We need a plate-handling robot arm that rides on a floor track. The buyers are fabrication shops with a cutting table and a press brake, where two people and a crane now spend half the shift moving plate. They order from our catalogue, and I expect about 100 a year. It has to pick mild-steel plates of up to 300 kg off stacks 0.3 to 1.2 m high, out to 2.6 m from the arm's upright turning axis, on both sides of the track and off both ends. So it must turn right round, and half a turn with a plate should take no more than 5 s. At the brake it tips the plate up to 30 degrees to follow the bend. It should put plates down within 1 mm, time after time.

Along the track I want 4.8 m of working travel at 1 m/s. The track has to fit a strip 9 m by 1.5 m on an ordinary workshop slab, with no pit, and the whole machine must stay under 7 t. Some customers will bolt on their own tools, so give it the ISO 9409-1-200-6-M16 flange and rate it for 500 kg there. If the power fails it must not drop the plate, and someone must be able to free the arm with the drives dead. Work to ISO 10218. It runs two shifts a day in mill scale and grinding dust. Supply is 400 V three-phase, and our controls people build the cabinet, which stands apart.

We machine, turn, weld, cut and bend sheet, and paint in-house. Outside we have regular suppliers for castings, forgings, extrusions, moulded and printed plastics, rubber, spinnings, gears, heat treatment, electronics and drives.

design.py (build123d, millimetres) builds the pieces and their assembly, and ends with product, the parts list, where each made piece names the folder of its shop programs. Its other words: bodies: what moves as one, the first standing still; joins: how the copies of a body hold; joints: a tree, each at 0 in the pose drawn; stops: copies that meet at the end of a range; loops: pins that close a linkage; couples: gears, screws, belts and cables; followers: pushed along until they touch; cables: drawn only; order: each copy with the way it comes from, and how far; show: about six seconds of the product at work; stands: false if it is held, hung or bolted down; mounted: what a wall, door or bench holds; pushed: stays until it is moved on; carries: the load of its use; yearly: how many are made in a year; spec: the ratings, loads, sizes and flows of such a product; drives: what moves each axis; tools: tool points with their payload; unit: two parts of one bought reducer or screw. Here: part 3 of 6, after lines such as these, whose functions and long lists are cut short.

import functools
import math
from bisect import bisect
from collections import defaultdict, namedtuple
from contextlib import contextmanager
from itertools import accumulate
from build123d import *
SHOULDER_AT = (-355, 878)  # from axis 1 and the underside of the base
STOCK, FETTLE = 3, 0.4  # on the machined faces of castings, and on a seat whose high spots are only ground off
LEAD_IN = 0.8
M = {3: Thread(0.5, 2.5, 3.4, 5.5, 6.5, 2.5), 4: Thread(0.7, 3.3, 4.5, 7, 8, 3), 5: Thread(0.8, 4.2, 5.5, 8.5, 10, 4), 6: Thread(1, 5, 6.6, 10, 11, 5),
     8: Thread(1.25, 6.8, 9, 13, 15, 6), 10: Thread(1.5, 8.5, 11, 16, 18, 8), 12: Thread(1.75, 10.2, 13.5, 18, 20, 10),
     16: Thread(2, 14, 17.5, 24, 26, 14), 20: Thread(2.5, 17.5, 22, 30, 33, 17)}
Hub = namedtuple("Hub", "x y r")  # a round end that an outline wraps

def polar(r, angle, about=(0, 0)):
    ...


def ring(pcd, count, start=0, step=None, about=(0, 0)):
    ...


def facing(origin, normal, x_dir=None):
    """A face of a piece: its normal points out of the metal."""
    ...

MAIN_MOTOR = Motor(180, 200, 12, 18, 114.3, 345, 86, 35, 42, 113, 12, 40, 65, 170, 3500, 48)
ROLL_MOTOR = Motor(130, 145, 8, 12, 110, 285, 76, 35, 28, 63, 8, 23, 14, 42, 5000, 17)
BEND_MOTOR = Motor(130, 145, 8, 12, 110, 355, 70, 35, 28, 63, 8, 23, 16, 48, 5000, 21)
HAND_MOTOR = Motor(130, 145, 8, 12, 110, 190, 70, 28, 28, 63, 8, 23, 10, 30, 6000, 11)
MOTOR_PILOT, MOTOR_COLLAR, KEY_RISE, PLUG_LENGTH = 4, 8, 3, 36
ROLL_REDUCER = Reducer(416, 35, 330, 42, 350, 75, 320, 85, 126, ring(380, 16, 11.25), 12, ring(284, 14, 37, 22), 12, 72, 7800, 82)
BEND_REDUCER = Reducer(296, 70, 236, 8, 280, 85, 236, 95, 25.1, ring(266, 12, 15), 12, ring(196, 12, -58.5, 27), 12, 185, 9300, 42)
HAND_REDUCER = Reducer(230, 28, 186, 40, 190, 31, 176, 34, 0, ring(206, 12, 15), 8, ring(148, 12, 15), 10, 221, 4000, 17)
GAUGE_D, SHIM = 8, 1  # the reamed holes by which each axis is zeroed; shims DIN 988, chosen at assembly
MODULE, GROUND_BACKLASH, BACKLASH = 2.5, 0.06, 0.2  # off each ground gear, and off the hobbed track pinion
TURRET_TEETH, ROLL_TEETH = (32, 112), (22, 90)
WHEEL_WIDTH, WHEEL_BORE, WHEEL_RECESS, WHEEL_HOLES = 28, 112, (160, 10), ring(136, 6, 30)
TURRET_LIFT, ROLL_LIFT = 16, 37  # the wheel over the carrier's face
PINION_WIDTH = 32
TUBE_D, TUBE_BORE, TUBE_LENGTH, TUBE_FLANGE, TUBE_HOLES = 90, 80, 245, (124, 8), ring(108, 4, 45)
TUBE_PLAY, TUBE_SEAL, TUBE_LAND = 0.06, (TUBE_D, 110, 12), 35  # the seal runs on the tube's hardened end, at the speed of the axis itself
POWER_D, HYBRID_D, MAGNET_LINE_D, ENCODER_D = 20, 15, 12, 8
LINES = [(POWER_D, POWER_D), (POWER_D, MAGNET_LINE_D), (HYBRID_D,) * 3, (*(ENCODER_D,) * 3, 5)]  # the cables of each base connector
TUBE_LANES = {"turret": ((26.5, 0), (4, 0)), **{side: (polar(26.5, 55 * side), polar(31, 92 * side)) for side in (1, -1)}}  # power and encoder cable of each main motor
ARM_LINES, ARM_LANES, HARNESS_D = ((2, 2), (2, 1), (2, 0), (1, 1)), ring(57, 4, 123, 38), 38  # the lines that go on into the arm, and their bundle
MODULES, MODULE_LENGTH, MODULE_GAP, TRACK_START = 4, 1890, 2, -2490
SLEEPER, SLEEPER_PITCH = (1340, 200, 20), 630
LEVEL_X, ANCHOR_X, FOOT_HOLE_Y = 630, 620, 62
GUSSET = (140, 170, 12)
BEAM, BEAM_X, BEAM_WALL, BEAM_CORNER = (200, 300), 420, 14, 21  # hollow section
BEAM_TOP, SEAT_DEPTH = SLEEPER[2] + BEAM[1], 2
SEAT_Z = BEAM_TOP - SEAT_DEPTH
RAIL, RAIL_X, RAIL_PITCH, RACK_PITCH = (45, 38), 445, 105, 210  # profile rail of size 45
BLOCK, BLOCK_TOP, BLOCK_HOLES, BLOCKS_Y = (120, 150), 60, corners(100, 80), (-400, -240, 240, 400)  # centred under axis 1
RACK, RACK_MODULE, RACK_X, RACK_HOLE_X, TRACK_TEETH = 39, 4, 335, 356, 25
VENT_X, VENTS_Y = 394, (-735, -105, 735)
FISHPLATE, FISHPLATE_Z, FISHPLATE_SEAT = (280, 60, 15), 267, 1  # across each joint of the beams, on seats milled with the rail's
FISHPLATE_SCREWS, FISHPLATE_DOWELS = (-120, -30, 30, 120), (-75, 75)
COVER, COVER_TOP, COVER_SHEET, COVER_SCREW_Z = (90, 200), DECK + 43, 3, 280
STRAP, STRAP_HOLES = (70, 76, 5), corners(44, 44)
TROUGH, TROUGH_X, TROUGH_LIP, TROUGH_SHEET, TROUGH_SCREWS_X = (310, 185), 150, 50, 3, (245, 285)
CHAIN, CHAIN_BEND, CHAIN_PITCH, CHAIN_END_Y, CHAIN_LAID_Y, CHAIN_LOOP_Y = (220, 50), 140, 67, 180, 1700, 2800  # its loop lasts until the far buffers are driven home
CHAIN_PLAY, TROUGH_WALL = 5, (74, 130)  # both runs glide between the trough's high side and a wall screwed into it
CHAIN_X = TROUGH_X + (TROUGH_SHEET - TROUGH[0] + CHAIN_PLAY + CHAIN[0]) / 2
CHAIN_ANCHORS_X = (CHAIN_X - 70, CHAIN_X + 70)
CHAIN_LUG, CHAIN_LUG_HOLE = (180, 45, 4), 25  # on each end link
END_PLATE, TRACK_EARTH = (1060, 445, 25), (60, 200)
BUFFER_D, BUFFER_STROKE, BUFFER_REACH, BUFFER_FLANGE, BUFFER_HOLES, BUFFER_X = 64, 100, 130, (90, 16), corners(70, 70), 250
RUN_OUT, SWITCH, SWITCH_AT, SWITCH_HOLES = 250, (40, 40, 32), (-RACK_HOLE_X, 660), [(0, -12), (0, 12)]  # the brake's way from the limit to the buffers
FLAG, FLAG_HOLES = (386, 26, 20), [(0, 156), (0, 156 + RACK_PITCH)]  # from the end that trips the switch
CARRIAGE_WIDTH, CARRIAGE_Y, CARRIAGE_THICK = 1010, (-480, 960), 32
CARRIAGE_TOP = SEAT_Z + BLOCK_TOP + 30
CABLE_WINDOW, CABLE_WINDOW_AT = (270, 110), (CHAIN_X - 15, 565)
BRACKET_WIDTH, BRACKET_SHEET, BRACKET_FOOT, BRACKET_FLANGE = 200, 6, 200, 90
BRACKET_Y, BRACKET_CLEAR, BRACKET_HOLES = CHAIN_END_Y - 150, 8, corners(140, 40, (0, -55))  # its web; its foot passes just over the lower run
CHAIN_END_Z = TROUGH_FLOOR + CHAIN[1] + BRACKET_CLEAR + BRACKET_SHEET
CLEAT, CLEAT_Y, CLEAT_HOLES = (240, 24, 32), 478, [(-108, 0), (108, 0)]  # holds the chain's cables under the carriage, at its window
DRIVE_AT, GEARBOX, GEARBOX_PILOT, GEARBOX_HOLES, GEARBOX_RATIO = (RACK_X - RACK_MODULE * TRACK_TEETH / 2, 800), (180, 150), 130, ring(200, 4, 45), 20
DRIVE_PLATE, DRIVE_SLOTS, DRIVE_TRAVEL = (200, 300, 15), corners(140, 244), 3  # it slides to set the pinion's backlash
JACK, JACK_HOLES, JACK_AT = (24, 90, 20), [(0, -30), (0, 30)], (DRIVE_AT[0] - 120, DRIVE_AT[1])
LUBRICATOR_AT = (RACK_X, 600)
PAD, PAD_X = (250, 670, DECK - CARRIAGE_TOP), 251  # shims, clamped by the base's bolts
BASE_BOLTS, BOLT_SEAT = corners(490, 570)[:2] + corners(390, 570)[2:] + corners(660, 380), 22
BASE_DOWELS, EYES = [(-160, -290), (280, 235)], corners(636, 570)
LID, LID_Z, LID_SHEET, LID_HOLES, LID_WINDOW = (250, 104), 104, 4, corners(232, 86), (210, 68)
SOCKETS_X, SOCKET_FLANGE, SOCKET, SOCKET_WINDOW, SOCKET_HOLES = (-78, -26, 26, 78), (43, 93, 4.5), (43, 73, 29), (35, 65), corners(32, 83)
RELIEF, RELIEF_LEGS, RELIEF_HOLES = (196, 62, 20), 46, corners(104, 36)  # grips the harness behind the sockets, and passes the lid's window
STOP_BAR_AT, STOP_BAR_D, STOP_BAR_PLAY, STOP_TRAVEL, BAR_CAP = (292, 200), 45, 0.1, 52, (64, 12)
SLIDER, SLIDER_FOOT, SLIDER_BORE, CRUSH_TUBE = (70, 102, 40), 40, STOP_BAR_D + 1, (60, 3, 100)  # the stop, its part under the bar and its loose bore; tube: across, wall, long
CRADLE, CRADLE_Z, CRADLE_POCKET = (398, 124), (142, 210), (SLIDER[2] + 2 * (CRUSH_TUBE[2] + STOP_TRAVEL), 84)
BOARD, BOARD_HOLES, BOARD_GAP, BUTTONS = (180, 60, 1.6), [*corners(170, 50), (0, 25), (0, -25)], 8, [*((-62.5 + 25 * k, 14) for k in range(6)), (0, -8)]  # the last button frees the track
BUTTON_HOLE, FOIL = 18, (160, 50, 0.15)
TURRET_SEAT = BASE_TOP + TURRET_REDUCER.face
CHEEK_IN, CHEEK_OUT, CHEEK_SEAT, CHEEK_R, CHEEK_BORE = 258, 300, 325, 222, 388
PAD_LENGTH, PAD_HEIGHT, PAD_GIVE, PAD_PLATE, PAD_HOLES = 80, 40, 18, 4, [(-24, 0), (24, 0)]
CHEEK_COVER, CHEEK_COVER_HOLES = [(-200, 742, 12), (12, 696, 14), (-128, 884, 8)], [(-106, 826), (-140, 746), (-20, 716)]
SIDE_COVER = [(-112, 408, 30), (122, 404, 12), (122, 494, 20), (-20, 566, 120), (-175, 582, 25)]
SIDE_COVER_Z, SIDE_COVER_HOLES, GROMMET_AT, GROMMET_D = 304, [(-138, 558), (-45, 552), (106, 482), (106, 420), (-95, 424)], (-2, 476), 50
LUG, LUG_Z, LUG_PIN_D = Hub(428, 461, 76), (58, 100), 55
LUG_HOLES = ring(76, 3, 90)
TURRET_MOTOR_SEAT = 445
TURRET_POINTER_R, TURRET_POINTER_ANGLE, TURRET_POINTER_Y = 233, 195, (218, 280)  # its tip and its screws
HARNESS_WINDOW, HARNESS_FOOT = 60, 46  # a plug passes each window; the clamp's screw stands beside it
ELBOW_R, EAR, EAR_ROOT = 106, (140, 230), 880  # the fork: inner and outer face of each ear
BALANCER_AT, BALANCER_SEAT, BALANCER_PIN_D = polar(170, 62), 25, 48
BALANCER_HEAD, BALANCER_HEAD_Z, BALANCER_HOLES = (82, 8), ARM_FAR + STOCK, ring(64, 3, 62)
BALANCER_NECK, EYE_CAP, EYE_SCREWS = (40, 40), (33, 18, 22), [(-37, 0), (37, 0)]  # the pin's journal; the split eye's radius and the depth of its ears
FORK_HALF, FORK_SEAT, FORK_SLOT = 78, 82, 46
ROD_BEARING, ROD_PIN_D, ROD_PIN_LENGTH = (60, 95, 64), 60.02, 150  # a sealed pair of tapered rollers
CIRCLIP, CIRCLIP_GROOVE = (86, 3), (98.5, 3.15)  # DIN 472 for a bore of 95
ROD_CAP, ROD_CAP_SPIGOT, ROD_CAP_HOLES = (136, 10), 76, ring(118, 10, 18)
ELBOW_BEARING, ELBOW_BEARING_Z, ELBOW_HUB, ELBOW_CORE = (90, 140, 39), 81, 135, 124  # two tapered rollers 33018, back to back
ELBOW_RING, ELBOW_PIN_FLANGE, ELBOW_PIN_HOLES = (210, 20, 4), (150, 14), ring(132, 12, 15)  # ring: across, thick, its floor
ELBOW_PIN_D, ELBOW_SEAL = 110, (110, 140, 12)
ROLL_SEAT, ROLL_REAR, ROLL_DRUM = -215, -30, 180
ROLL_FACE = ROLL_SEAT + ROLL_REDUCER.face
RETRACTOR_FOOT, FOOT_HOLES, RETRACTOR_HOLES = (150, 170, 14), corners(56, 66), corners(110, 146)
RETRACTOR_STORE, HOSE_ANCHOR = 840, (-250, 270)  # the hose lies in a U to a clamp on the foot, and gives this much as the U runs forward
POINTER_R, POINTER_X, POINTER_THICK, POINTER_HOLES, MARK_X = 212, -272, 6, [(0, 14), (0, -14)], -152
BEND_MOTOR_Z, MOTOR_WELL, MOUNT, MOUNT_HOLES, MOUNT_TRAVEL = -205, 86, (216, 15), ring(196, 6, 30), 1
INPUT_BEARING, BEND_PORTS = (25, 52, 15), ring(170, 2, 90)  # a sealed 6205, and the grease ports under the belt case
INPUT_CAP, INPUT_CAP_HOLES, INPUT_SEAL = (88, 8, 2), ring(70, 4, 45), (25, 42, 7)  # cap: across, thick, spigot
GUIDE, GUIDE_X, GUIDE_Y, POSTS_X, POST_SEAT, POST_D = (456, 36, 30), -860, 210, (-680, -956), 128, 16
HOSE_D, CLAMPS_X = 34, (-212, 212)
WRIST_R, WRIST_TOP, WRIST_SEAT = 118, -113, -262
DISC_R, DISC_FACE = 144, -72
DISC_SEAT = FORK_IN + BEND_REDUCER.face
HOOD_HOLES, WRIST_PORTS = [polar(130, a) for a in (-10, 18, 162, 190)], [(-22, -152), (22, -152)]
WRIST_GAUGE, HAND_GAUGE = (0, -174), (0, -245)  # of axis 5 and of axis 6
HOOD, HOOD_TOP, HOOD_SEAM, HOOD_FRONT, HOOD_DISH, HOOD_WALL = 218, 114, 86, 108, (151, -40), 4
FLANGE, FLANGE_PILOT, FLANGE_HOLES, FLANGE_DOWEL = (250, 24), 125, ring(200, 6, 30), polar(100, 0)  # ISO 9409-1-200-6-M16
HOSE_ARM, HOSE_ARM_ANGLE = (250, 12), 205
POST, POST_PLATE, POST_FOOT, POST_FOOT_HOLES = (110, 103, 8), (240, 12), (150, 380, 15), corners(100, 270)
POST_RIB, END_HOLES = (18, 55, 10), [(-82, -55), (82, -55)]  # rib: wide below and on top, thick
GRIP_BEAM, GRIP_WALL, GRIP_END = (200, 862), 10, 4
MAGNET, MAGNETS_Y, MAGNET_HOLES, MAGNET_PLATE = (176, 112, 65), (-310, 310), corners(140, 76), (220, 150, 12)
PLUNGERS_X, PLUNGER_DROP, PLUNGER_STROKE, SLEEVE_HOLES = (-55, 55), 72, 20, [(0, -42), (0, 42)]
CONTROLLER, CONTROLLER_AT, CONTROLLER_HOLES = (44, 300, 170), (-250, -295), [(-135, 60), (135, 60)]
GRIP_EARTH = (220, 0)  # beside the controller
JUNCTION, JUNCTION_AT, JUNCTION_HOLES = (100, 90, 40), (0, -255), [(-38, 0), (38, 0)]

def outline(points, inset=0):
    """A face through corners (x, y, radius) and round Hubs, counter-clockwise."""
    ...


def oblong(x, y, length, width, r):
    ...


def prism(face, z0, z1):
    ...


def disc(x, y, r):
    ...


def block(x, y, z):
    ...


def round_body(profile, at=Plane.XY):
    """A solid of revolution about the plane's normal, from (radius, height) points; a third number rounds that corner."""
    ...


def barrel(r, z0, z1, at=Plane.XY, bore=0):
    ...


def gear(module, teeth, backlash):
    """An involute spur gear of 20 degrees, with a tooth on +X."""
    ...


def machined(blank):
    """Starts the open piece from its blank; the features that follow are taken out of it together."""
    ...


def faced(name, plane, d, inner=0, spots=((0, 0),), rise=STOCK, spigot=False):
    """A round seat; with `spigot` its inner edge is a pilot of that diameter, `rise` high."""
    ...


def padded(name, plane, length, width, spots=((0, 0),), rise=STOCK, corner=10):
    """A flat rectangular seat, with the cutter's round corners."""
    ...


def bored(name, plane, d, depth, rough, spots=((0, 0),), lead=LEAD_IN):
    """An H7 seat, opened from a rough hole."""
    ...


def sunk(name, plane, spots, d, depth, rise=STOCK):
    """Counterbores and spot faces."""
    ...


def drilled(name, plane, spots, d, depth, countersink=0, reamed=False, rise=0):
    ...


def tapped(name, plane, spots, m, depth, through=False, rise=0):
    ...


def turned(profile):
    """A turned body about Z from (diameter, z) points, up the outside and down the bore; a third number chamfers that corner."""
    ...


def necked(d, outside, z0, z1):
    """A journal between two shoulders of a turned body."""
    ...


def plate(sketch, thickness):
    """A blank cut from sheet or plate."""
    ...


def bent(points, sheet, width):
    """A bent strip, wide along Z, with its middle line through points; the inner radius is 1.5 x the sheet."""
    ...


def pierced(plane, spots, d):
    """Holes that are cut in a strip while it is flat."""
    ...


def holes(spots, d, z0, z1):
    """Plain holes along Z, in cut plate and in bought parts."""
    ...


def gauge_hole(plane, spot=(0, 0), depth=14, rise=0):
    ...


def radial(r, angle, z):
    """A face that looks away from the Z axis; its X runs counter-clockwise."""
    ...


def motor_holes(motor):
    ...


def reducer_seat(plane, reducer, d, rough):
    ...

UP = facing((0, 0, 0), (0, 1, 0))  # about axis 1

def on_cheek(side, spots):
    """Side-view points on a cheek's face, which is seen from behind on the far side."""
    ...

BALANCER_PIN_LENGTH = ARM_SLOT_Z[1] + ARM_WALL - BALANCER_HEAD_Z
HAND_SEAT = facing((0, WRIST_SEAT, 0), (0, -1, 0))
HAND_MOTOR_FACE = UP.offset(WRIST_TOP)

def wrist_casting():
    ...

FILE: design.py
def make_wrist_housing():
    back, front = facing((0, 0, DISC_SEAT), (0, 0, -1)), Plane.XY.offset(DISC_FACE)
    with BuildPart() as wrist:
        add(wrist_casting())
        reducer_seat(HAND_SEAT, HAND_REDUCER, 2 * WRIST_R + 4, HAND_REDUCER.spigot_d - 2 * STOCK)
        padded("motor seat", HAND_MOTOR_FACE, HAND_MOTOR.side + 50, HAND_MOTOR.side + 8, corner=31.5)
        bored("motor pilot", HAND_MOTOR_FACE, HAND_MOTOR.pilot, 7, HAND_MOTOR.pilot - 2 * STOCK)
        tapped("motor screws", HAND_MOTOR_FACE, motor_holes(HAND_MOTOR), 8, 17)
        tapped("grease ports", Plane.XY.offset(WRIST_R + 10), WRIST_PORTS, 10, 38, through=True)
        gauge_hole(Plane.XY.offset(WRIST_R + 10), WRIST_GAUGE)
        gauge_hole(Plane.XY.offset(WRIST_R), HAND_GAUGE)
        faced("carrier seat", back, BEND_REDUCER.carrier_d - 1, 112)
        bored("carrier pilot", back.offset(5), BEND_REDUCER.carrier_d, 5, BEND_REDUCER.carrier_d - 2 * STOCK)
        drilled("carrier screws", front, BEND_REDUCER.carrier_holes, M[12].clear, DISC_FACE - DISC_SEAT + STOCK + 1)
        sunk("carrier screw heads", front, BEND_REDUCER.carrier_holes, M[12].sink, 13)
        tapped("hood screws", front, HOOD_HOLES, 5, 14)
    return wrist.part


def make_hood():
    """Sintered nylon, dyed black: the flange motor's plug is passed through it and screwed on, and then it slides home along the lead."""
    with BuildPart() as hood:
        for wall, mode in ((0, Mode.ADD), (HOOD_WALL, Mode.SUBTRACT)):
            r, front = HOOD_DISH
            with BuildPart(mode=mode):
                with BuildSketch(UP.offset(WRIST_TOP + STOCK + 1 - wall)):
                    with Locations((0, (140 - HOOD_FRONT) / 2)):
                        RectangleRounded(HOOD - 2 * wall, HOOD_FRONT + 140 - 2 * wall, 72 - wall)
                column = extrude(amount=HOOD_TOP - WRIST_TOP - STOCK - 1)
                fillet(column.edges().group_by(Axis.Y)[-1], 22 - wall)
                add(block((-200, 200), (-200, 200), (-200, DISC_FACE + 1 - wall)), mode=Mode.SUBTRACT)
                add(round_body([(0, DISC_SEAT + 2 - wall), (r - wall, DISC_SEAT + 2 - wall), (r - wall, front - wall, 14 - wall), (0, front - wall)]) & block((-200, 200), (-52 - wall, 200), (-200, 200)))
        add(block((-200, 200), (-200, -52), (-200, DISC_FACE + 1)), mode=Mode.SUBTRACT)
        for side in (1, -1):
            add(block(sorted((side * 90, side * 130)), (-120, -52), (-100, 46)), mode=Mode.SUBTRACT)
        add([barrel(7, DISC_FACE, HOOD_DISH[1] - 1, Plane((*spot, 0))) for spot in HOOD_HOLES])
        holes(HOOD_HOLES, M[5].clear, DISC_FACE, 0)
        holes([(0, WRIST_TOP + socket_height(HAND_MOTOR))], 40, 80, 120)
        # The seam under the crown
        with BuildSketch(UP.offset(HOOD_SEAM)) as seam:
            with Locations((0, (140 - HOOD_FRONT) / 2)):
                RectangleRounded(HOOD + 2, HOOD_FRONT + 142, 73)
                RectangleRounded(HOOD - 2, HOOD_FRONT + 138, 71, mode=Mode.SUBTRACT)
            with Locations((0, -HOOD_DISH[1] - 4)):
                Rectangle(2 * HOOD, HOOD, align=(Align.CENTER, Align.MIN), mode=Mode.SUBTRACT)
        extrude(seam.sketch, amount=2, mode=Mode.SUBTRACT)
    return hood.part


def socket_height(motor):
    return motor.body - 26


# ================================================================ gears, pins and caps
def make_wheel(teeth):
    recess, sunk_by = WHEEL_RECESS
    top = Plane.XY.offset(WHEEL_WIDTH)
    with BuildPart() as wheel, machined(prism(gear(MODULE, teeth, GROUND_BACKLASH), 0, WHEEL_WIDTH)):
        bored("pilot", facing((0, 0, 0), (0, 0, -1)), WHEEL_BORE, WHEEL_WIDTH, 0)
        bored("recess", top, recess, sunk_by, WHEEL_BORE)
        drilled("screws", top.offset(-sunk_by), WHEEL_HOLES, M[8].clear, WHEEL_WIDTH - sunk_by + 1)
    return wheel.part


def make_turret_wheel():
    return make_wheel(TURRET_TEETH[1])


def make_roll_wheel():
    return make_wheel(ROLL_TEETH[1])


def sleeve_d(motor):
    return motor.shaft + (24 if motor.shaft > 30 else 18)


def set_screw(motor):
    return 8 if motor.shaft > 30 else 6


def keyway(motor, z0, z1):
    """DIN 6885."""
    return block((0, motor.shaft / 2 + KEY_RISE + 0.3), (-motor.key / 2, motor.key / 2), (z0, z1))


SET_SCREW_Z = 13  # from the sleeve's end, over the key
TURRET_PINION = TURRET_MOTOR_SEAT - MOTOR_COLLAR - (TURRET_SEAT + TURRET_LIFT - 2)
ROLL_PINION = ROLL_REAR - MOTOR_COLLAR - (ROLL_FACE + ROLL_LIFT - 2)
GEARBOX_COLLAR = 18
TRACK_PINION = CARRIAGE_TOP + DRIVE_PLATE[2] - GEARBOX_COLLAR - SEAT_Z - 2


def make_pinion(motor, module, teeth, length, backlash=GROUND_BACKLASH):
    tip, sleeve, start = module * (teeth + 2), sleeve_d(motor), length - PINION_WIDTH
    with BuildPart() as pinion:
        turned([(motor.shaft, 0, LEAD_IN), (sleeve, 0, 1), (sleeve, start), (tip, start, 1), (tip, length, 1), (motor.shaft, length, LEAD_IN)])
        add(prism(disc(0, 0, tip) - gear(module, teeth, backlash), start, length), mode=Mode.SUBTRACT)
        add(keyway(motor, 0, length), mode=Mode.SUBTRACT)
        tapped("set screw", facing((sleeve / 2, 0, SET_SCREW_Z), (1, 0, 0)), [(0, 0)], set_screw(motor), (sleeve - motor.shaft) / 2 + 2, through=True)
    return pinion.part


def make_turret_pinion():
    return make_pinion(MAIN_MOTOR, MODULE, TURRET_TEETH[0], TURRET_PINION)


def make_roll_pinion():
    return make_pinion(ROLL_MOTOR, MODULE, ROLL_TEETH[0], ROLL_PINION)


def make_track_pinion():
    return make_pinion(MAIN_MOTOR, RACK_MODULE, TRACK_TEETH, TRACK_PINION, BACKLASH)


@functools.cache
def make_cable_tube():
    (flange, thick), d = TUBE_FLANGE, TUBE_D - TUBE_PLAY
    with BuildPart() as tube:
        turned([(TUBE_BORE, -TUBE_LENGTH, 1.5), (d, -TUBE_LENGTH, 1.5), (d, 0), (flange, 0, 0.5), (flange, thick, 1), (TUBE_BORE, thick, 3)])
        drilled("screws", Plane.XY.offset(thick), TUBE_HOLES, M[6].clear, thick + 1)
    return tube.part


@functools.cache
def make_rod_pin():
    with BuildPart() as pin:
        turned([(0, -ROD_PIN_LENGTH / 2), (ROD_PIN_D, -ROD_PIN_LENGTH / 2, 1.5), (ROD_PIN_D, ROD_PIN_LENGTH / 2, 1.5), (0, ROD_PIN_LENGTH / 2)])
    return pin.part


@functools.cache
def make_rod_cap():
    (d, thick), nose, bore, spigot = ROD_CAP, ROD_BEARING[2] / 2 + SHIM - FORK_SEAT, ROD_PIN_D + 0.04, ROD_CAP_SPIGOT - 0.04
    with BuildPart() as cap:
        turned([(bore, nose, LEAD_IN), (spigot, nose, LEAD_IN), (spigot, 0), (d, 0, 0.5), (d, thick, 1.5), (0, thick), (0, -4), (bore, -4)])
        drilled("screws", Plane.XY.offset(thick), ROD_CAP_HOLES, M[6].clear, thick + 1, countersink=13.44)
    return cap.part


@functools.cache
def make_elbow_pin():
    """A stub in each ear, with its heights from the middle of the elbow; its shoulder preloads the cone through a shim."""
    (flange, thick), seat, shoulder = ELBOW_PIN_FLANGE, EAR[1] + ELBOW_RING[2], ELBOW_BEARING_Z + ELBOW_BEARING[2] + SHIM
    d, journal = ELBOW_PIN_D - 0.06, ELBOW_BEARING[0] - 0.02
    with BuildPart() as pin:
        turned([(0, ELBOW_BEARING_Z), (journal, ELBOW_BEARING_Z, 1.5), (journal, shoulder), (d, shoulder, 1.5), (d, seat), (flange, seat, 0.5), (flange, seat + thick, 1), (0, seat + thick)])
        drilled("screws", Plane.XY.offset(seat + thick), ELBOW_PIN_HOLES, M[8].clear, thick + 1)
        tapped("puller thread", Plane.XY.offset(seat + thick), [(0, 0)], 8, 20)
    return pin.part


@functools.cache
def make_elbow_ring():
    """Guards the heads of the pin's screws; the pin's flange clamps its floor."""
    (d, thick, floor), recess = ELBOW_RING, ELBOW_PIN_FLANGE[0] + 4
    with BuildPart() as collar:
        turned([(ELBOW_PIN_D + 0.2, 0, 0.5), (d, 0, 0.5), (d, thick, 2), (recess, thick, 1), (recess, floor), (ELBOW_PIN_D + 0.2, floor, LEAD_IN)])
        drilled("screws", facing((0, 0, 0), (0, 0, -1)), ELBOW_PIN_HOLES, M[8].clear, floor + 1)
    return collar.part


def make_input_cap():
    """Holds the input bearing of axis 5 in its seat, and carries the seal that keeps the grease off the belt."""
    (d, thick, spigot), pilot, floor = INPUT_CAP, INPUT_BEARING[1] - 0.1, INPUT_SEAL[2] - INPUT_CAP[2] + 1
    with BuildPart() as cap:
        turned([(INPUT_SEAL[1], -spigot, 0.5), (pilot, -spigot, 0.5), (pilot, 0), (d, 0, 0.5), (d, thick, 0.5), (INPUT_SEAL[0] + 5, thick, 0.5), (INPUT_SEAL[0] + 5, floor), (INPUT_SEAL[1], floor)])
        drilled("screws", Plane.XY.offset(thick), INPUT_CAP_HOLES, M[6].clear, thick + 1, countersink=13.44)
    return cap.part


JOURNAL_D, JOURNAL_Z = BALANCER_NECK[0] - 0.05, [side * BALANCER_NECK[1] / 2 - BALANCER_HEAD_Z for side in (-1, 1)]


def make_balancer_pin():
    """Carried on both sides of the balancer's split eye, which its shoulders keep clear of the cast faces. It stays in when the balancer is changed."""
    d, (head, thick) = BALANCER_PIN_D - 0.04, BALANCER_HEAD
    with BuildPart() as pin:
        turned([(0, -thick), (head, -thick, 1), (head, 0, 0.5), (d, 0), (d, BALANCER_PIN_LENGTH, 2), (0, BALANCER_PIN_LENGTH)])
        necked(JOURNAL_D, d, *JOURNAL_Z)
        drilled("screws", facing((0, 0, -thick), (0, 0, -1)), BALANCER_HOLES, M[6].clear, thick + 1, countersink=13.44)
    return pin.part


def make_lug_pin():
    d = LUG_PIN_D - 0.04
    with BuildPart() as pin:
        turned([(0, -8), (92, -8, 1), (92, 0, 0.5), (d, 0), (d, 2 * LUG_Z[1], 2), (0, 2 * LUG_Z[1])])
        drilled("screws", facing((0, 0, -8), (0, 0, -1)), LUG_HOLES, M[6].clear, 9)
    return pin.part


@functools.cache
def make_guide_post():
    with BuildPart() as post:
        with BuildSketch():
            Circle(POST_D / 2)
            Circle(M[8].clear / 2, mode=Mode.SUBTRACT)
        extrude(amount=GUIDE_Y - POST_SEAT)
    return post.part


FLANGE_SPIGOT = (100, 5)


def make_tool_flange():
    (d, thick), (spigot, length) = FLANGE, FLANGE_SPIGOT
    face = Plane.XY.offset(thick)
    with BuildPart() as flange:
        turned([(40, -length, 0.5), (spigot - 0.04, -length, LEAD_IN), (spigot - 0.04, 0), (d, 0, 1), (d, thick, 1), (FLANGE_PILOT, thick, LEAD_IN), (FLANGE_PILOT, thick - 8), (40, thick - 8, 0.5)])
        drilled("carrier screws", face, HAND_REDUCER.carrier_holes, M[10].clear, thick + 1)
        sunk("carrier screw heads", face, HAND_REDUCER.carrier_holes, M[10].sink, 11, rise=0.5)
        tapped("tool screws", face, FLANGE_HOLES, 16, thick, through=True)
        drilled("dowel", face, [FLANGE_DOWEL], 11.98, thick + 1, reamed=True)
        gauge_hole(radial(d / 2, 90, thick / 2), depth=10)
    return flange.part


# ================================================================ plates and covers of the arm
@functools.cache
def make_side_cover():
    with BuildPart() as cover:
        with BuildSketch(mode=Mode.PRIVATE) as blank:
            add(outline(SIDE_COVER))
            with Locations(*SIDE_COVER_HOLES):
                Circle(M[5].clear / 2, mode=Mode.SUBTRACT)
            with Locations(GROMMET_AT):
                Circle(GROMMET_D / 2, mode=Mode.SUBTRACT)
        plate(blank.sketch, 3)
    return cover.part


@functools.cache
def make_cheek_cover():
    with BuildPart() as cover:
        with BuildSketch(mode=Mode.PRIVATE) as blank:
            add(outline(CHEEK_COVER))
            with Locations(SHOULDER_AT):
                Circle(CHEEK_R + 4, mode=Mode.SUBTRACT)
            with Locations(*CHEEK_COVER_HOLES):
                Circle(M[5].clear / 2, mode=Mode.SUBTRACT)
        plate(blank.sketch, 3)
    return cover.part


def make_lid(openings, shape):
    with BuildSketch() as blank:
        RectangleRounded(*LID, 8)
        with Locations(*LID_HOLES):
            Circle(M[5].clear / 2, mode=Mode.SUBTRACT)
        with Locations(*openings):
            add(shape, mode=Mode.SUBTRACT)
    plate(blank.sketch, LID_SHEET)


def make_button_lid():
    """The buttons end flush with its face, under a thin sealing foil: only a fingertip presses them."""
    with BuildPart() as lid:
        make_lid(BUTTONS, disc(0, 0, BUTTON_HOLE / 2))
        drilled("standoffs", Plane.XY.offset(LID_SHEET), BOARD_HOLES, 4.2, LID_SHEET + 1)
    return lid.part


def make_socket_lid():
    with BuildPart() as lid:
        make_lid([(x, 0) for x in SOCKETS_X], outline(oblong(0, 0, *SOCKET_WINDOW, 3)))
        tapped("socket screws", Plane.XY.offset(LID_SHEET), [(x + dx, dy) for x in SOCKETS_X for dx, dy in SOCKET_HOLES], 4, LID_SHEET, through=True)
        tapped("strain relief", Plane.XY.offset(LID_SHEET), RELIEF_HOLES, 5, LID_SHEET, through=True)
    return lid.part


def make_trailing_stop():
    """About its bar, which runs along Z; the cradle's floor keeps it upright."""
    width, height, thick = SLIDER
    with BuildPart() as stop:
        with BuildSketch():
            with Locations((0, height / 2 - SLIDER_FOOT)):
                Rectangle(width, height)
        extrude(amount=thick / 2, both=True)
        drilled("bar", Plane.XY.offset(thick / 2), [(0, 0)], SLIDER_BORE, thick + 1, countersink=SLIDER_BORE + 2 * LEAD_IN)
    return stop.part


@functools.cache
def make_crush_tube():
    d, wall, length = CRUSH_TUBE
    with BuildPart() as tube:
        with BuildSketch():
            Circle(d / 2)
            Circle(d / 2 - wall, mode=Mode.SUBTRACT)
        extrude(amount=length)
    return tube.part


def make_stop_bar():
    """Its caps tie both ends of the cradle together."""
    with BuildPart() as bar:
        with BuildSketch():
            Circle((STOP_BAR_D - STOP_BAR_PLAY) / 2)
        extrude(amount=CRADLE[0] / 2, both=True)
        for side in (1, -1):
            tapped("cap screw", facing((0, 0, side * CRADLE[0] / 2), (0, 0, side)), [(0, 0)], 16, 38)
    return bar.part


@functools.cache
def make_bar_cap():
    with BuildPart() as cap:
        with BuildSketch(mode=Mode.PRIVATE) as blank:
            Circle(BAR_CAP[0] / 2)
            Circle(M[16].clear / 2, mode=Mode.SUBTRACT)
        plate(blank.sketch, BAR_CAP[1])
    return cap.part


def make_brake_board():
    with BuildPart() as board:
        with BuildSketch():
            Rectangle(*BOARD[:2])
            with Locations(*BOARD_HOLES):
                Circle(1.6, mode=Mode.SUBTRACT)
        extrude(amount=BOARD[2])
    return board.part


def make_motor_mount():
    with BuildPart() as mount:
        with BuildSketch(mode=Mode.PRIVATE) as blank:
            Circle(MOUNT[0] / 2)
            Circle(BEND_MOTOR.pilot / 2 - 2, mode=Mode.SUBTRACT)
        plate(blank.sketch, MOUNT[1])
        inner = facing((0, 0, 0), (0, 0, -1))
        drilled("belt adjustment", inner, MOUNT_HOLES, 8 + 2 * MOUNT_TRAVEL, MOUNT[1] + 1)
        bored("motor pilot", inner, BEND_MOTOR.pilot, MOUNT[1] + 0.5, BEND_MOTOR.pilot - 4)
        tapped("motor screws", inner, motor_holes(BEND_MOTOR), 8, MOUNT[1], through=True)
    return mount.part


def make_retractor_foot():
    (length, width, thick), (x, y) = RETRACTOR_FOOT, HOSE_ANCHOR
    with BuildPart() as foot:
        with BuildSketch(mode=Mode.PRIVATE) as blank:
            add(outline([(-length / 2, -width / 2, 10), (length / 2, -width / 2, 10), (length / 2, width / 2 + 20, 10), Hub(x, y, 30), (-length / 2, width / 2 - 10, 30)]))
        plate(blank.sketch, thick)
        drilled("holder screw", Plane.XY.offset(thick), [HOSE_ANCHOR], M[6].clear, thick + 1)
        drilled("housing screws", Plane.XY.offset(thick), FOOT_HOLES, M[8].clear, thick + 1, countersink=17.92)
        tapped("retractor screws", Plane.XY.offset(thick), RETRACTOR_HOLES, 8, thick, through=True)
    return foot.part


def make_tab(points):
    with BuildSketch() as blank:
        add(outline(points))
        with Locations(*POINTER_HOLES):
            Circle(M[5].clear / 2, mode=Mode.SUBTRACT)
    plate(blank.sketch, POINTER_THICK)


def make_roll_pointer():
    """Zero mark of axis 4, on the forearm."""
    with BuildPart() as pointer:
        make_tab([(-14, -36, 6), (14, -36, 6), (30, -12, 8), (97, -12, 4), (97, 12, 4), (30, 12, 8), (14, 36, 6), (-14, 36, 6)])
    return pointer.part


def make_turret_pointer():
    """Zero mark of axis 1, on the turret's skirt."""
    length = TURRET_POINTER_Y[1] - TURRET_POINTER_Y[0]
    with BuildPart() as pointer:
        make_tab([(-10, -23, 5), (26, -23, 8), (length, -6, 3), (length, 6, 3), (26, 23, 8), (-10, 23, 5)])
    return pointer.part


def make_roll_mark():
    with BuildPart() as mark:
        make_tab(oblong(0, 0, 26, 50, 6))
    return mark.part


def make_guide_rail():
    length, width, height = GUIDE
    with BuildPart() as rail:
        with BuildSketch(Plane.YZ):
            Rectangle(width, height, align=(Align.CENTER, Align.MIN))
            with Locations((0, 3)):
                Rectangle(width - 6, height, align=(Align.CENTER, Align.MIN), mode=Mode.SUBTRACT)
        extrude(amount=length / 2, both=True)
        under = facing((0, 0, 0), (0, 0, -1))
        drilled("post screws", under, [(x - GUIDE_X, 0) for x in POSTS_X], M[8].clear, 4)
        drilled("clamp screws", under, [(x, 0) for x in CLAMPS_X], M[6].clear, 4)
    return rail.part


# ================================================================ gripper
def flange_holes():
    with Locations(*FLANGE_HOLES):
        Circle(M[16].clear / 2, mode=Mode.SUBTRACT)


CLAMP_AT = polar(HOSE_ARM[0], HOSE_ARM_ANGLE)


def make_hose_arm():
    with BuildPart() as arm:
        with BuildSketch(mode=Mode.PRIVATE) as blank:
            add(outline([Hub(0, 0, FLANGE[0] / 2 + 5), (*polar(135, HOSE_ARM_ANGLE - 13), 30), Hub(*CLAMP_AT, 30), (*polar(135, HOSE_ARM_ANGLE + 13), 30)]))
            Circle(50, mode=Mode.SUBTRACT)
            flange_holes()
        plate(blank.sketch, HOSE_ARM[1])
        drilled("dowel", Plane.XY.offset(HOSE_ARM[1]), [FLANGE_DOWEL], 12.2, HOSE_ARM[1] + 1)
        drilled("clamp screw", Plane.XY.offset(HOSE_ARM[1]), [CLAMP_AT], M[6].clear, HOSE_ARM[1] + 1)
    return arm.part


def make_post_plate():
    with BuildPart() as top:
        with BuildSketch(mode=Mode.PRIVATE) as blank:
            Circle(POST_PLATE[0] / 2)
            Circle(30, mode=Mode.SUBTRACT)
            flange_holes()
        plate(blank.sketch, POST_PLATE[1])
        drilled("dowel", Plane.XY.offset(POST_PLATE[1]), [FLANGE_DOWEL], 12.2, POST_PLATE[1] + 1)
    return top.part


def hollow_section(plane, width, height, wall, r, length):
    with BuildSketch(plane) as tube:
        RectangleRounded(width, height, r)
        RectangleRounded(width - 2 * wall, height - 2 * wall, r - wall, mode=Mode.SUBTRACT)
    extrude(tube.sketch, amount=length / 2, both=True)


def make_post():
    with BuildPart() as post:
        hollow_section(Plane.XY, POST[0], POST[0], POST[2], 2 * POST[2], POST[1])
    return post.part


@functools.cache
def make_post_rib():
    (foot, top, thick), height = POST_RIB, POST[1]
    with BuildPart() as rib:
        with BuildSketch(mode=Mode.PRIVATE) as blank:
            Polygon((6, 0), (foot, 0), (foot, height - 6 - top + foot), (top, height - 6), (top, height), (6, height), (0, height - 6), (0, 6), align=None)
        plate(blank.sketch, thick)
    return rib.part


def make_post_foot():
    with BuildPart() as foot:
        with BuildSketch(mode=Mode.PRIVATE) as blank:
            RectangleRounded(*POST_FOOT[:2], 12)
            with Locations(*POST_FOOT_HOLES):
                Circle(M[10].clear / 2, mode=Mode.SUBTRACT)
            with Locations(*[p for p in FLANGE_HOLES if abs(p[0]) < 1]):
                Circle(16, mode=Mode.SUBTRACT)  # for the key to the flange screws
        plate(blank.sketch, POST_FOOT[2])
    return foot.part


SLEEVES = [(x, y) for y in MAGNETS_Y for x in PLUNGERS_X]
SENSOR_AT = (55, -130)


def make_gripper_beam():
    side, length = GRIP_BEAM
    top, under, flank = Plane.XY.offset(side / 2), facing((0, 0, -side / 2), (0, 0, -1)), facing((-side / 2, CONTROLLER_AT[0], 0), (-1, 0, 0))
    with BuildPart() as beam:
        hollow_section(Plane.XZ, side, side, GRIP_WALL, 15, length)
        tapped("foot screws", top, POST_FOOT_HOLES, 10, GRIP_WALL, through=True)
        tapped("junction box screws", top, [(JUNCTION_AT[0] + x, JUNCTION_AT[1] + y) for x, y in JUNCTION_HOLES], 6, GRIP_WALL, through=True)
        tapped("sleeve screws", under, [(x + dx, -y - dy) for x, y in (*SLEEVES, SENSOR_AT) for dx, dy in SLEEVE_HOLES], 8, GRIP_WALL, through=True)
        tapped("controller screws", flank, CONTROLLER_HOLES, 6, GRIP_WALL, through=True)
        tapped("earth screw", flank, [GRIP_EARTH], 8, GRIP_WALL, through=True)
    return beam.part


@functools.cache
def make_beam_end():
    with BuildPart() as end:
        with BuildSketch(mode=Mode.PRIVATE) as blank:
            RectangleRounded(GRIP_BEAM[0], GRIP_BEAM[0], 8)
            with Locations(*END_HOLES):
                Circle(3, mode=Mode.SUBTRACT)
        plate(blank.sketch, GRIP_END)
    return end.part


GUARD, GUARD_X = (30, 3, 184), -40


@functools.cache
def make_guard():
    leg, wall, length = GUARD
    with BuildPart() as guard:
        with BuildSketch(Plane.YZ):
            Polygon((0, 0), (leg, 0), (leg, wall), (wall, wall), (wall, leg), (0, leg), align=None)
        extrude(amount=length / 2, both=True)
    return guard.part


@functools.cache
def make_magnet_plate():
    length, width, thick = MAGNET_PLATE
    with BuildPart() as carrier:
        with BuildSketch(mode=Mode.PRIVATE) as blank:
            RectangleRounded(length, width, 12)
        plate(blank.sketch, thick)
        under = facing((0, 0, 0), (0, 0, -1))
        drilled("plunger screws", under, [(x, 0) for x in PLUNGERS_X], M[10].clear, thick + 1, countersink=22.4)
        tapped("magnet screws", under, MAGNET_HOLES, 8, thick, through=True)
    return carrier.part


# ================================================================ track
def along(pitch, length=MODULE_LENGTH):
    """Evenly spaced places about the middle of a module."""
    count = round(length / pitch)
    return [pitch * (k - (count - 1) / 2) for k in range(count)]


@functools.cache
def make_sleeper():
    with BuildPart() as sleeper:
        with BuildSketch(mode=Mode.PRIVATE) as blank:
            RectangleRounded(*SLEEPER[:2], 15)
            with Locations((ANCHOR_X, -FOOT_HOLE_Y), (-ANCHOR_X, -FOOT_HOLE_Y)):
                Circle(12, mode=Mode.SUBTRACT)  # M20 floor anchors
        plate(blank.sketch, SLEEPER[2])
        top = Plane.XY.offset(SLEEPER[2])
        tapped("levelling screws", top, [(side * LEVEL_X, FOOT_HOLE_Y) for side in (1, -1)], 20, SLEEPER[2], through=True)
        tapped("trough screws", top, [(x, 0) for x in CHAIN_ANCHORS_X + TROUGH_SCREWS_X], 6, SLEEPER[2], through=True)
    return sleeper.part


@functools.cache
def make_gusset():
    width, height, thick = GUSSET
    with BuildPart() as gusset:
        with BuildSketch(mode=Mode.PRIVATE) as blank:
            Polygon((15, 0), (width, 0), (width, 20), (20, height), (0, height), (0, 15), align=None)
        plate(blank.sketch, thick)
    return gusset.part


@functools.cache
def make_track_beam():
    """The right-hand beam, about its own middle; the left one is the same, turned round."""
    (width, height), length = BEAM, MODULE_LENGTH - MODULE_GAP
    top, seat = Plane.XY.offset(height / 2), Plane.XY.offset(height / 2 - SEAT_DEPTH)
    with BuildPart() as beam:
        hollow_section(Plane.XZ, width, height, BEAM_WALL, BEAM_CORNER, length)
        for face in (top, facing((0, 0, -height / 2), (0, 0, -1))):
            drilled("vents", face, [(VENT_X - BEAM_X, y * face.z_dir.Z) for y in VENTS_Y], 14, BEAM_WALL + 1)
        padded("rail seat", seat, RAIL[0] + 12, length + 30, [(RAIL_X - BEAM_X - 6, 0)], rise=SEAT_DEPTH)
        padded("rack seat", seat, 56, length + 30, [(RACK_X - RACK_MODULE + RACK - 28 - BEAM_X, 0)], rise=SEAT_DEPTH)
        tapped("rail screws", seat, [(RAIL_X - BEAM_X, y) for y in along(RAIL_PITCH)], 12, BEAM_WALL - SEAT_DEPTH, through=True)
        tapped("rack screws", seat, [(RACK_HOLE_X - BEAM_X, y) for y in along(RACK_PITCH)], 8, BEAM_WALL - SEAT_DEPTH, through=True)
        # The joint at each end
        drop, inner = BEAM_TOP - FISHPLATE_Z + FISHPLATE[1] / 2 + 1, facing((FISHPLATE_SEAT - width / 2, 0, FISHPLATE_Z - BEAM_TOP + height / 2), (-1, 0, 0))
        padded("fishplate seats", top.offset(-drop), 22, FISHPLATE[0] / 2 + 40, [(inner.origin.X - 11, side * (length / 2 - FISHPLATE[0] / 4 + 10)) for side in (1, -1)], rise=drop)
        tapped("fishplate screws", inner, [(math.copysign(MODULE_LENGTH / 2, y) - y, 0) for y in FISHPLATE_SCREWS], 12, BEAM_WALL - FISHPLATE_SEAT, through=True)
        drilled("fishplate dowels", inner, [(math.copysign(MODULE_LENGTH / 2, y) - y, 0) for y in FISHPLATE_DOWELS], 16, BEAM_WALL, reamed=True)
        tapped("cover screws", facing((width / 2, 0, COVER_SCREW_Z - BEAM_TOP + height / 2), (1, 0, 0)), [(y, 0) for y in along(SLEEPER_PITCH)], 6, BEAM_WALL, through=True)
    return beam.part

@functools.cache
def make_fishplate():
    """Its dowel holes and the beams' are reamed in one jig."""
    length, height, thick = FISHPLATE
    with BuildPart() as fishplate:
        with BuildSketch(mode=Mode.PRIVATE) as blank:
            RectangleRounded(length, height, 6)
        plate(blank.sketch, thick)
        drilled("screws", Plane.XY.offset(thick), [(x, 0) for x in FISHPLATE_SCREWS], M[12].clear, thick + 1)
        drilled("dowels", Plane.XY.offset(thick), [(x, 0) for x in FISHPLATE_DOWELS], 15.98, thick + 1, reamed=True)
    return fishplate.part


@functools.cache
def make_limit_flag():
    """It stays under the switch until the buffers are home; the edge of the near one is the track's zero."""
    length, width, thick = FLAG
    with BuildPart() as flag:
        with BuildSketch(mode=Mode.PRIVATE) as blank:
            RectangleRounded(width, length, 3, align=(Align.CENTER, Align.MIN))
        plate(blank.sketch, thick)
        drilled("screws", Plane.XY.offset(thick), FLAG_HOLES, M[8].clear, thick + 1, countersink=17.92)
    return flag.part


BUFFERS_AT = [(side * BUFFER_X, CARRIAGE_TOP - CARRIAGE_THICK / 2 - SLEEPER[2]) for side in (1, -1)]


@functools.cache
def make_end_plate():
    width, height, thick = END_PLATE
    with BuildPart() as end:
        with BuildSketch(mode=Mode.PRIVATE) as blank:
            RectangleRounded(width, height, 12, align=(Align.CENTER, Align.MIN))
            with Locations((TROUGH_X, 70), (-TROUGH_X, 70)):
                SlotOverall(200, 80, mode=Mode.SUBTRACT)  # for the supply cables
            with Locations(*BUFFERS_AT):
                Circle(BUFFER_D / 2 + 2, mode=Mode.SUBTRACT)
        plate(blank.sketch, thick)
        tapped("buffer screws", Plane.XY.offset(thick), [(x + dx, y + dy) for x, y in BUFFERS_AT for dx, dy in BUFFER_HOLES], 10, thick, through=True)
        tapped("earth screw", Plane.XY.offset(thick), [TRACK_EARTH], 8, thick, through=True)
    return end.part


COVER_X = BEAM_X + BEAM[0] / 2 + COVER_SHEET / 2
STRAP_X = COVER_X - COVER[0] / 2


@functools.cache
def make_cover_strip():
    top = COVER_TOP - COVER_SHEET / 2
    with BuildPart() as cover:
        bent([(COVER_X, COVER_TOP - COVER[1]), (COVER_X, top), (COVER_X - COVER[0], top)], COVER_SHEET, MODULE_LENGTH - MODULE_GAP)
        pierced(facing((COVER_X, COVER_SCREW_Z, 0), (1, 0, 0), (0, 0, 1)), [(z, 0) for z in along(SLEEPER_PITCH)], 8)
        pierced(facing((STRAP_X, top, 0), (0, 1, 0)), [(x, math.copysign(MODULE_LENGTH / 2 - abs(y), y)) for x, y in STRAP_HOLES], 6.6)
    return cover.part


@functools.cache
def make_cover_strap():
    with BuildPart() as strap:
        with BuildSketch(mode=Mode.PRIVATE) as blank:
            RectangleRounded(*STRAP[:2], 5)
        plate(blank.sketch, STRAP[2])
        tapped("screws", Plane.XY.offset(STRAP[2]), STRAP_HOLES, 5, STRAP[2], through=True)
    return strap.part


@functools.cache
def make_trough():
    (width, height), floor = TROUGH, TROUGH_SHEET / 2
    left, right = TROUGH_X - width / 2, TROUGH_X + width / 2
    with BuildPart() as trough:
        bent([(left - TROUGH_LIP, height), (left, height), (left, floor), (right, floor), (right, height / 2)], TROUGH_SHEET, MODULE_LENGTH - MODULE_GAP)
        pierced(facing((0, floor, 0), (0, 1, 0)), [(x, z) for x in CHAIN_ANCHORS_X + TROUGH_SCREWS_X for z in along(SLEEPER_PITCH)], 8)
    return trough.part


@functools.cache
def make_trough_wall():
    (foot, height), floor, x = TROUGH_WALL, TROUGH_SHEET / 2, CHAIN_X + (CHAIN[0] + CHAIN_PLAY + TROUGH_SHEET) / 2
    with BuildPart() as wall:
        bent([(x, height), (x, floor), (x + foot, floor)], TROUGH_SHEET, MODULE_LENGTH - MODULE_GAP)
        pierced(facing((0, floor, 0), (0, 1, 0)), [(at, z) for at in TROUGH_SCREWS_X for z in along(SLEEPER_PITCH)], 8)
    return wall.part


CARRIAGE_UNDER = CARRIAGE_TOP - CARRIAGE_THICK
BRACKET_SCREWS, CLEAT_SCREWS = ([(CHAIN_X + dx, y + dy) for dx, dy in spots] for y, spots in ((BRACKET_Y, BRACKET_HOLES), (CLEAT_Y, CLEAT_HOLES)))
CHAIN_SCREWS = [(x, CHAIN_END_Y - CHAIN_LUG_HOLE) for x in CHAIN_ANCHORS_X]


def make_chain_bracket():
    """A Z that hangs under the carriage, and tows the chain's end on its foot at gliding height. X runs along the track from the web, Y up from the foot."""
    height, half = CARRIAGE_UNDER - CHAIN_END_Z, BRACKET_SHEET / 2
    with BuildPart() as bracket:
        bent([(-BRACKET_FLANGE, height - half), (0, height - half), (0, -half), (BRACKET_FOOT, -half)], BRACKET_SHEET, BRACKET_WIDTH)
        flange, foot = (facing((0, level, 0), (0, 1, 0), (0, 0, 1)) for level in (height, 0))
        tapped("carriage screws", flange, BRACKET_HOLES, 6, BRACKET_SHEET, through=True)
        tapped("chain screws", foot, [(x - CHAIN_X, y - BRACKET_Y) for x, y in CHAIN_SCREWS], 6, BRACKET_SHEET, through=True)
    return bracket.part


def make_drive_plate():
    width, length, thick = DRIVE_PLATE
    with BuildPart() as slide_plate:
        with BuildSketch(mode=Mode.PRIVATE) as blank:
            RectangleRounded(width, length, 12)
            Circle(GEARBOX_PILOT / 2 - 2, mode=Mode.SUBTRACT)
            with Locations(*DRIVE_SLOTS):
                SlotCenterToCenter(2 * DRIVE_TRAVEL, M[16].clear, mode=Mode.SUBTRACT)
        plate(blank.sketch, thick)
        bored("gearbox pilot", Plane.XY.offset(thick), GEARBOX_PILOT, thick + 0.5, GEARBOX_PILOT - 4)
        tapped("gearbox screws", Plane.XY.offset(thick), GEARBOX_HOLES, 12, thick, through=True)
    return slide_plate.part


def make_jack_block():
    width, length, thick = JACK
    with BuildPart() as jack:
        with BuildSketch(mode=Mode.PRIVATE) as blank:
            RectangleRounded(width, length, 4)
        plate(blank.sketch, thick)
        drilled("screws", Plane.XY.offset(thick), JACK_HOLES, M[10].clear, thick + 1)
        tapped("jack screw", radial(width / 2, 180, thick / 2), [(0, 0)], 10, width, through=True)
    return jack.part


BLOCKS = [(side * RAIL_X, y) for side in (1, -1) for y in BLOCKS_Y]
BLOCK_SCREWS = [(x + dx, y + dy) for x, y in BLOCKS for dx, dy in BLOCK_HOLES]
DRIVE_SCREWS, JACK_SCREWS, SWITCH_SCREWS = ([(x + dx, y + dy) for dx, dy in spots] for (x, y), spots in ((DRIVE_AT, DRIVE_SLOTS), (JACK_AT, JACK_HOLES), (SWITCH_AT, SWITCH_HOLES)))


def make_carriage():
    top, under = Plane.XY.offset(CARRIAGE_THICK), facing((0, 0, SEAT_Z + BLOCK_TOP - CARRIAGE_UNDER), (0, 0, -1))
    with BuildPart() as carriage:
        with BuildSketch(mode=Mode.PRIVATE) as blank:
            with Locations((0, sum(CARRIAGE_Y) / 2)):
                RectangleRounded(CARRIAGE_WIDTH + 10, CARRIAGE_Y[1] - CARRIAGE_Y[0], 15)
            with Locations(CABLE_WINDOW_AT):
                RectangleRounded(*CABLE_WINDOW, 30, mode=Mode.SUBTRACT)
            with Locations(DRIVE_AT):
                Circle(GEARBOX_PILOT / 2, mode=Mode.SUBTRACT)
        plate(blank.sketch, CARRIAGE_THICK)
        # The blocks on the rack's side lie against their seats' inner edge; the others find their own place
        padded("block seats", under, BLOCK[0] + 24, BLOCK[1] + 16, on_cheek(-1, [(x + 12 * (x > 0), y) for x, y in BLOCKS]), rise=2)
        drilled("block screws", top, BLOCK_SCREWS, M[12].clear, CARRIAGE_THICK + 1)
        sunk("block screw heads", top, BLOCK_SCREWS, M[12].sink, 13, rise=0.5)
        tapped("drive screws", top, DRIVE_SCREWS, 16, CARRIAGE_THICK, through=True)
        tapped("jack screws", top, JACK_SCREWS, 10, CARRIAGE_THICK, through=True)
        tapped("lubricator", top, [LUBRICATOR_AT], 16, CARRIAGE_THICK, through=True)
        drilled("switch screws", top, SWITCH_SCREWS, M[5].clear, CARRIAGE_THICK + 1)
        tapped("base bolts", top, BASE_BOLTS, 20, CARRIAGE_THICK, through=True)
        drilled("dowels", top, BASE_DOWELS, 15.98, CARRIAGE_THICK + 1, reamed=True)
        drilled("bracket screws", top, BRACKET_SCREWS + CLEAT_SCREWS, M[6].clear, CARRIAGE_THICK + 1, countersink=13.44)
    return carriage.part


@functools.cache
def make_base_pad():
    """The right-hand pad; the left one is the same, turned round."""
    with BuildPart() as pad:
        with BuildSketch(mode=Mode.PRIVATE) as blank:
            RectangleRounded(*PAD[:2], 10)
            with Locations(*[(abs(x) - PAD_X, y if x > 0 else -y) for x, y in BASE_BOLTS + BASE_DOWELS]):
                Circle(M[20].clear / 2, mode=Mode.SUBTRACT)
        plate(blank.sketch, PAD[2])
    return pad.part


# ================================================================ bought: fasteners, seals and bearings
@functools.cache
def make_screw(standard, m, length):
    size = M[m]
    shank = [(0, -length), (m / 2 - 0.6, -length), (m / 2, 0.6 - length)]
    heads = {"ISO4762": [(m / 2, 0), (size.head / 2, 0), (size.head / 2, 0.9 * m), (size.head * 0.44, m), (0, m)],
             "ISO7380": [(m / 2, 0), (0.875 * m, 0), (0.875 * m, 0.1 * m), (0.68 * m, 0.38 * m), (0.38 * m, 0.55 * m), (0, 0.55 * m)],
             "ISO10642": [(m / 2, -0.62 * m), (1.12 * m, 0), (0, 0)],
             "ISO4026": [(m / 2, 0), (0, 0)], "ISO4017": [(m / 2, 0), (0, 0)]}
    top = heads[standard][-1][1]
    with BuildPart() as screw:
        add(round_body(shank + heads[standard]))
        with BuildSketch(Plane.XY.offset(top)):
            RegularPolygon({"ISO4762": size.key, "ISO4017": 1.5 * m}.get(standard, 0.55 * m) / 2, 6, major_radius=False)
        extrude(amount=0.625 * m) if standard == "ISO4017" else extrude(amount=-0.45 * m, mode=Mode.SUBTRACT)
    return screw.part


@functools.cache
def make_dowel(d, length):
    return round_body([(0, 0), (0.4 * d, 0), (d / 2, 0.1 * d), (d / 2, length - 0.1 * d), (0.4 * d, length), (0, length)])


@functools.cache
def make_washer(bore, d, thick):
    return barrel(d / 2, 0, thick, bore=bore / 2)


@functools.cache
def make_tie_nut():
    """ISO 4032 M20."""
    with BuildPart() as nut:
        with BuildSketch():
            RegularPolygon(15, 6, major_radius=False)
            Circle(10, mode=Mode.SUBTRACT)
        extrude(amount=18)
    return nut.part


@functools.cache
def make_earth_lug():
    """Its barrel points to +Y."""
    with BuildPart() as lug:
        add([barrel(8, 0, 2), block((-5, 5), (0, 13), (0, 2)), block((-4, 4), (10, 13), (1, 6)), barrel(4.5, 11, 32, facing((0, 0, 7), (0, 1, 0)))])
        holes([(0, 0)], 8.4, 0, 2)
    return lug.part


@functools.cache
def make_harness_clamp():
    """Over its window. It is hinged and closes round the harness; drawn in one piece."""
    with BuildPart() as clamp:
        extrude(outline([Hub(-HARNESS_FOOT, 0, 12), Hub(0, 0, HARNESS_WINDOW / 2 + 6)]), amount=4)
        add(round_body([(0, 0), (HARNESS_D / 2 + 6, 0), (HARNESS_D / 2 + 6, 16, 2), (0, 16)]))
        holes([(-HARNESS_FOOT, 0)], M[6].clear, 0, 4)
        holes([(0, 0)], HARNESS_D, 0, 16)
        add(block((0, HARNESS_WINDOW), (-0.4, 0.4), (0, 16)), mode=Mode.SUBTRACT)
    return clamp.part


def make_tube_insert():
    """Grips each cable in the mouth of the axis 1 tube; they are laid in through its slits."""
    lanes = [*zip(ARM_LANES, (LINES[socket][line] for socket, line in ARM_LINES)), *(way for pair in TUBE_LANES.values() for way in zip(pair, (POWER_D, ENCODER_D)))]
    with BuildPart() as insert:
        add(barrel(TUBE_BORE / 2 + 0.05, -18, 4))
        for (x, z), d in lanes:
            holes([(x, -z)], d, -18, 4)
            add(Pos(x, -z) * Rot(0, 0, math.degrees(math.atan2(-z, x))) * block((0, TUBE_BORE), (-0.2, 0.2), (-18, 4)), mode=Mode.SUBTRACT)
    return insert.part


def lane(socket, line):
    count = len(LINES[socket])
    return 60 / count * (line - (count - 1) / 2)


def make_strain_relief():
    """From the back of the socket lid. It closes round the cables on a grommet for each; drawn in one piece."""
    length, width, thick = RELIEF
    back = -RELIEF_LEGS - thick
    with BuildPart() as frame:
        add(prism(outline(oblong(0, 0, length, width, 6)), back, -RELIEF_LEGS))
        add([barrel(7, back, 0, Plane((*spot, 0))) for spot in RELIEF_HOLES])
        holes(RELIEF_HOLES, M[5].clear, back, 0)
        for socket, x in enumerate(SOCKETS_X):
            for line, d in enumerate(LINES[socket][:3]):
                holes([(x, lane(socket, line))], d, back, 0)
    return frame.part


def make_button_foil():
    return prism(outline(oblong(0, (BUTTONS[0][1] + BUTTONS[-1][1]) / 2, *FOIL[:2], 3)), 0, FOIL[2])


@functools.cache
def make_sealing_cap():
    r = M[ROLL_REDUCER.carrier_screw].sink / 2 + 0.02
    return round_body([(0, 0), (r, 0), (r, 4), (r - 1.5, 4), (r - 1.5, 1.5), (0, 1.5)])


@functools.cache
def make_circlip():
    (bore, thick), r = CIRCLIP, CIRCLIP_GROOVE[0] / 2
    with BuildPart() as clip:
        with BuildSketch():
            Circle(r)
            Circle(bore / 2, mode=Mode.SUBTRACT)
            with Locations(*ring(bore, 2, -20, 40)):
                Circle(4)
                Circle(1.75, mode=Mode.SUBTRACT)
            with Locations((r, 0)):
                Rectangle(r, 22, mode=Mode.SUBTRACT)
        extrude(amount=thick)
    return clip.part


@functools.cache
def make_standoff():
    """Self-clinching: its head is pressed flush into the lid."""
    return barrel(2.1, 0, BOARD_GAP, bore=1.5)


def make_ball_ring(outer):
    bore, d, width = INPUT_BEARING
    return barrel(d / 2, 0, width, bore=16.85) if outer else barrel(16.8, 0, width, bore=bore / 2)


@functools.cache
def make_o_ring(bore):
    return Solid.make_torus(bore / 2 + 1.5, 1.5)


def o_ring_groove(bore, z, into):
    """For a cord of 3, in a face at z."""
    return barrel(bore / 2 + 4, *sorted((z, z + into * 2.4)), bore=bore / 2)


@functools.cache
def make_bearing_ring(size, outer):
    """Two rows of rollers, drawn with the inner ring."""
    bore, d, width = size
    split, rise = (bore + d) / 4 + 0.25, (d - bore) / 12
    race = [(split, 0), (split, 0.1 * width), (split + rise, 0.12 * width), (split, width / 2), (split + rise, 0.88 * width), (split, 0.9 * width), (split, width)]
    if outer:
        return round_body([(d / 2 - 0.5, 0), (d / 2, 0.5), (d / 2, width - 0.5), (d / 2 - 0.5, width), *[(r + 0.05, z) for r, z in race[::-1]]])
    return round_body([(bore / 2, 1), (bore / 2 + 1, 0), *race, (bore / 2 + 1, width), (bore / 2, width - 1)])


@functools.cache
def make_taper_ring(outer):
    """One row of tapered rollers, drawn with the cone; the cup's back is at z = 0."""
    bore, d, width = ELBOW_BEARING
    small, large, cup = d / 2 - 11, d / 2 - 5, width - 6.5
    if outer:
        return round_body([(small, 0), (d / 2 - 1, 0), (d / 2, 1), (d / 2, cup), (large, cup)])
    return round_body([(bore / 2, 0), (small - 0.05, 0), (large - 0.05, cup), (small - 1, width), (bore / 2 + 1, width), (bore / 2, width - 1)])


@functools.cache
def make_lip_seal(size):
    bore, d, width = size
    return round_body([(bore / 2, 1), (bore / 2 + 2, 1), (bore / 2 + 4, width - 2), (d / 2 - 2, width - 2), (d / 2 - 2, 0), (d / 2, 0), (d / 2, width), (bore / 2 + 2, width)])


@functools.cache
def make_stop_pad(width):
    """Its screws bear on the steel plate to which it is bonded."""
    with BuildPart() as pad:
        extrude(outline(oblong(0, 0, PAD_LENGTH, width, 5)), amount=PAD_HEIGHT)
        fillet(pad.edges().group_by(Axis.Z)[-1], 4)
        holes(PAD_HOLES, M[6].clear, 0, PAD_PLATE)
        holes(PAD_HOLES, M[6].sink, PAD_PLATE, PAD_HEIGHT)
    return pad.part


@functools.cache
def make_track_buffer():
    """From the seat of its flange; drawn in one piece with its rod out."""
    (side, thick), r = BUFFER_FLANGE, BUFFER_D / 2
    with BuildPart() as buffer:
        extrude(outline(oblong(0, 0, side, side, 8)), amount=thick)
        add(round_body([(0, -170), (r, -170, 3), (r, 1), (10, 1), (10, thick + BUFFER_STROKE), (24, thick + BUFFER_STROKE), (24, BUFFER_REACH, 3), (0, BUFFER_REACH)]))
        holes(BUFFER_HOLES, M[10].clear, 0, thick)
    return buffer.part


def make_limit_switch():
    with BuildPart() as switch:
        extrude(outline(oblong(0, 0, *SWITCH[:2], 4)), amount=-SWITCH[2])
        holes(SWITCH_HOLES, 5, -12, 0)
    return switch.part


def make_lubricator():
    """Its nozzle ends just over the rack's teeth."""
    nozzle = SEAT_Z + RACK + 3 - CARRIAGE_TOP
    return round_body([(0, nozzle), (4, nozzle), (4, -14), (8, -14), (8, 0), (13, 0), (13, 10), (34, 30), (34, 110, 6), (0, 110)])


GROMMET_LANES = ((6, POWER_D), (-12, ENCODER_D))  # place and diameter of each cable


@functools.cache
def make_grommet():
    """Slit, so that it closes round leads whose plugs have passed the cover."""
    r = GROMMET_D / 2
    with BuildPart() as grommet:
        add(round_body([(0, -3), (r + 4, -3), (r + 4, 0), (r, 0), (r, 3), (r + 5, 3), (r + 4, 9, 2), (0, 9)]))
        for x, d in GROMMET_LANES:
            holes([(x, 0)], d + 0.5, -3, 9)
        add(block((GROMMET_LANES[1][0], GROMMET_D), (-0.2, 0.2), (-3, 9)), mode=Mode.SUBTRACT)
    return grommet.part


@functools.cache
def make_lifting_eye():
    """DIN 580 M20."""
    with BuildPart() as eye:
        add(round_body([(0, -30), (10, -30), (10, 0), (20, 0), (19, 6), (10, 13), (0, 13)]))
        add(Solid.make_torus(28, 8, Plane.XZ.shift_origin((0, 0, 36))))
    return eye.part


@functools.cache
def make_plug(d):
    """A keyed round plug; its nut screws onto the socket."""
    return round_body([(d / 2, 0), (d / 2 + 4, 0), (d / 2 + 4, 16), (d / 2 + 1, 18), (d / 2 - 2, PLUG_LENGTH), (0, PLUG_LENGTH), (0, 10), (d / 2, 10)])


def gland_r(d):
    return (POWER_D if d > 30 else HYBRID_D) / 2 + 2


def plug_outlet(d):
    """Where the cable leaves an angled plug: to +Y."""
    return facing((0, d / 2 + 14, PLUG_LENGTH - gland_r(d) - 1), (0, 1, 0))


def make_angled_plug(d):
    return make_plug(d).fuse(barrel(gland_r(d), -d / 2 - 14, 0, plug_outlet(d)))
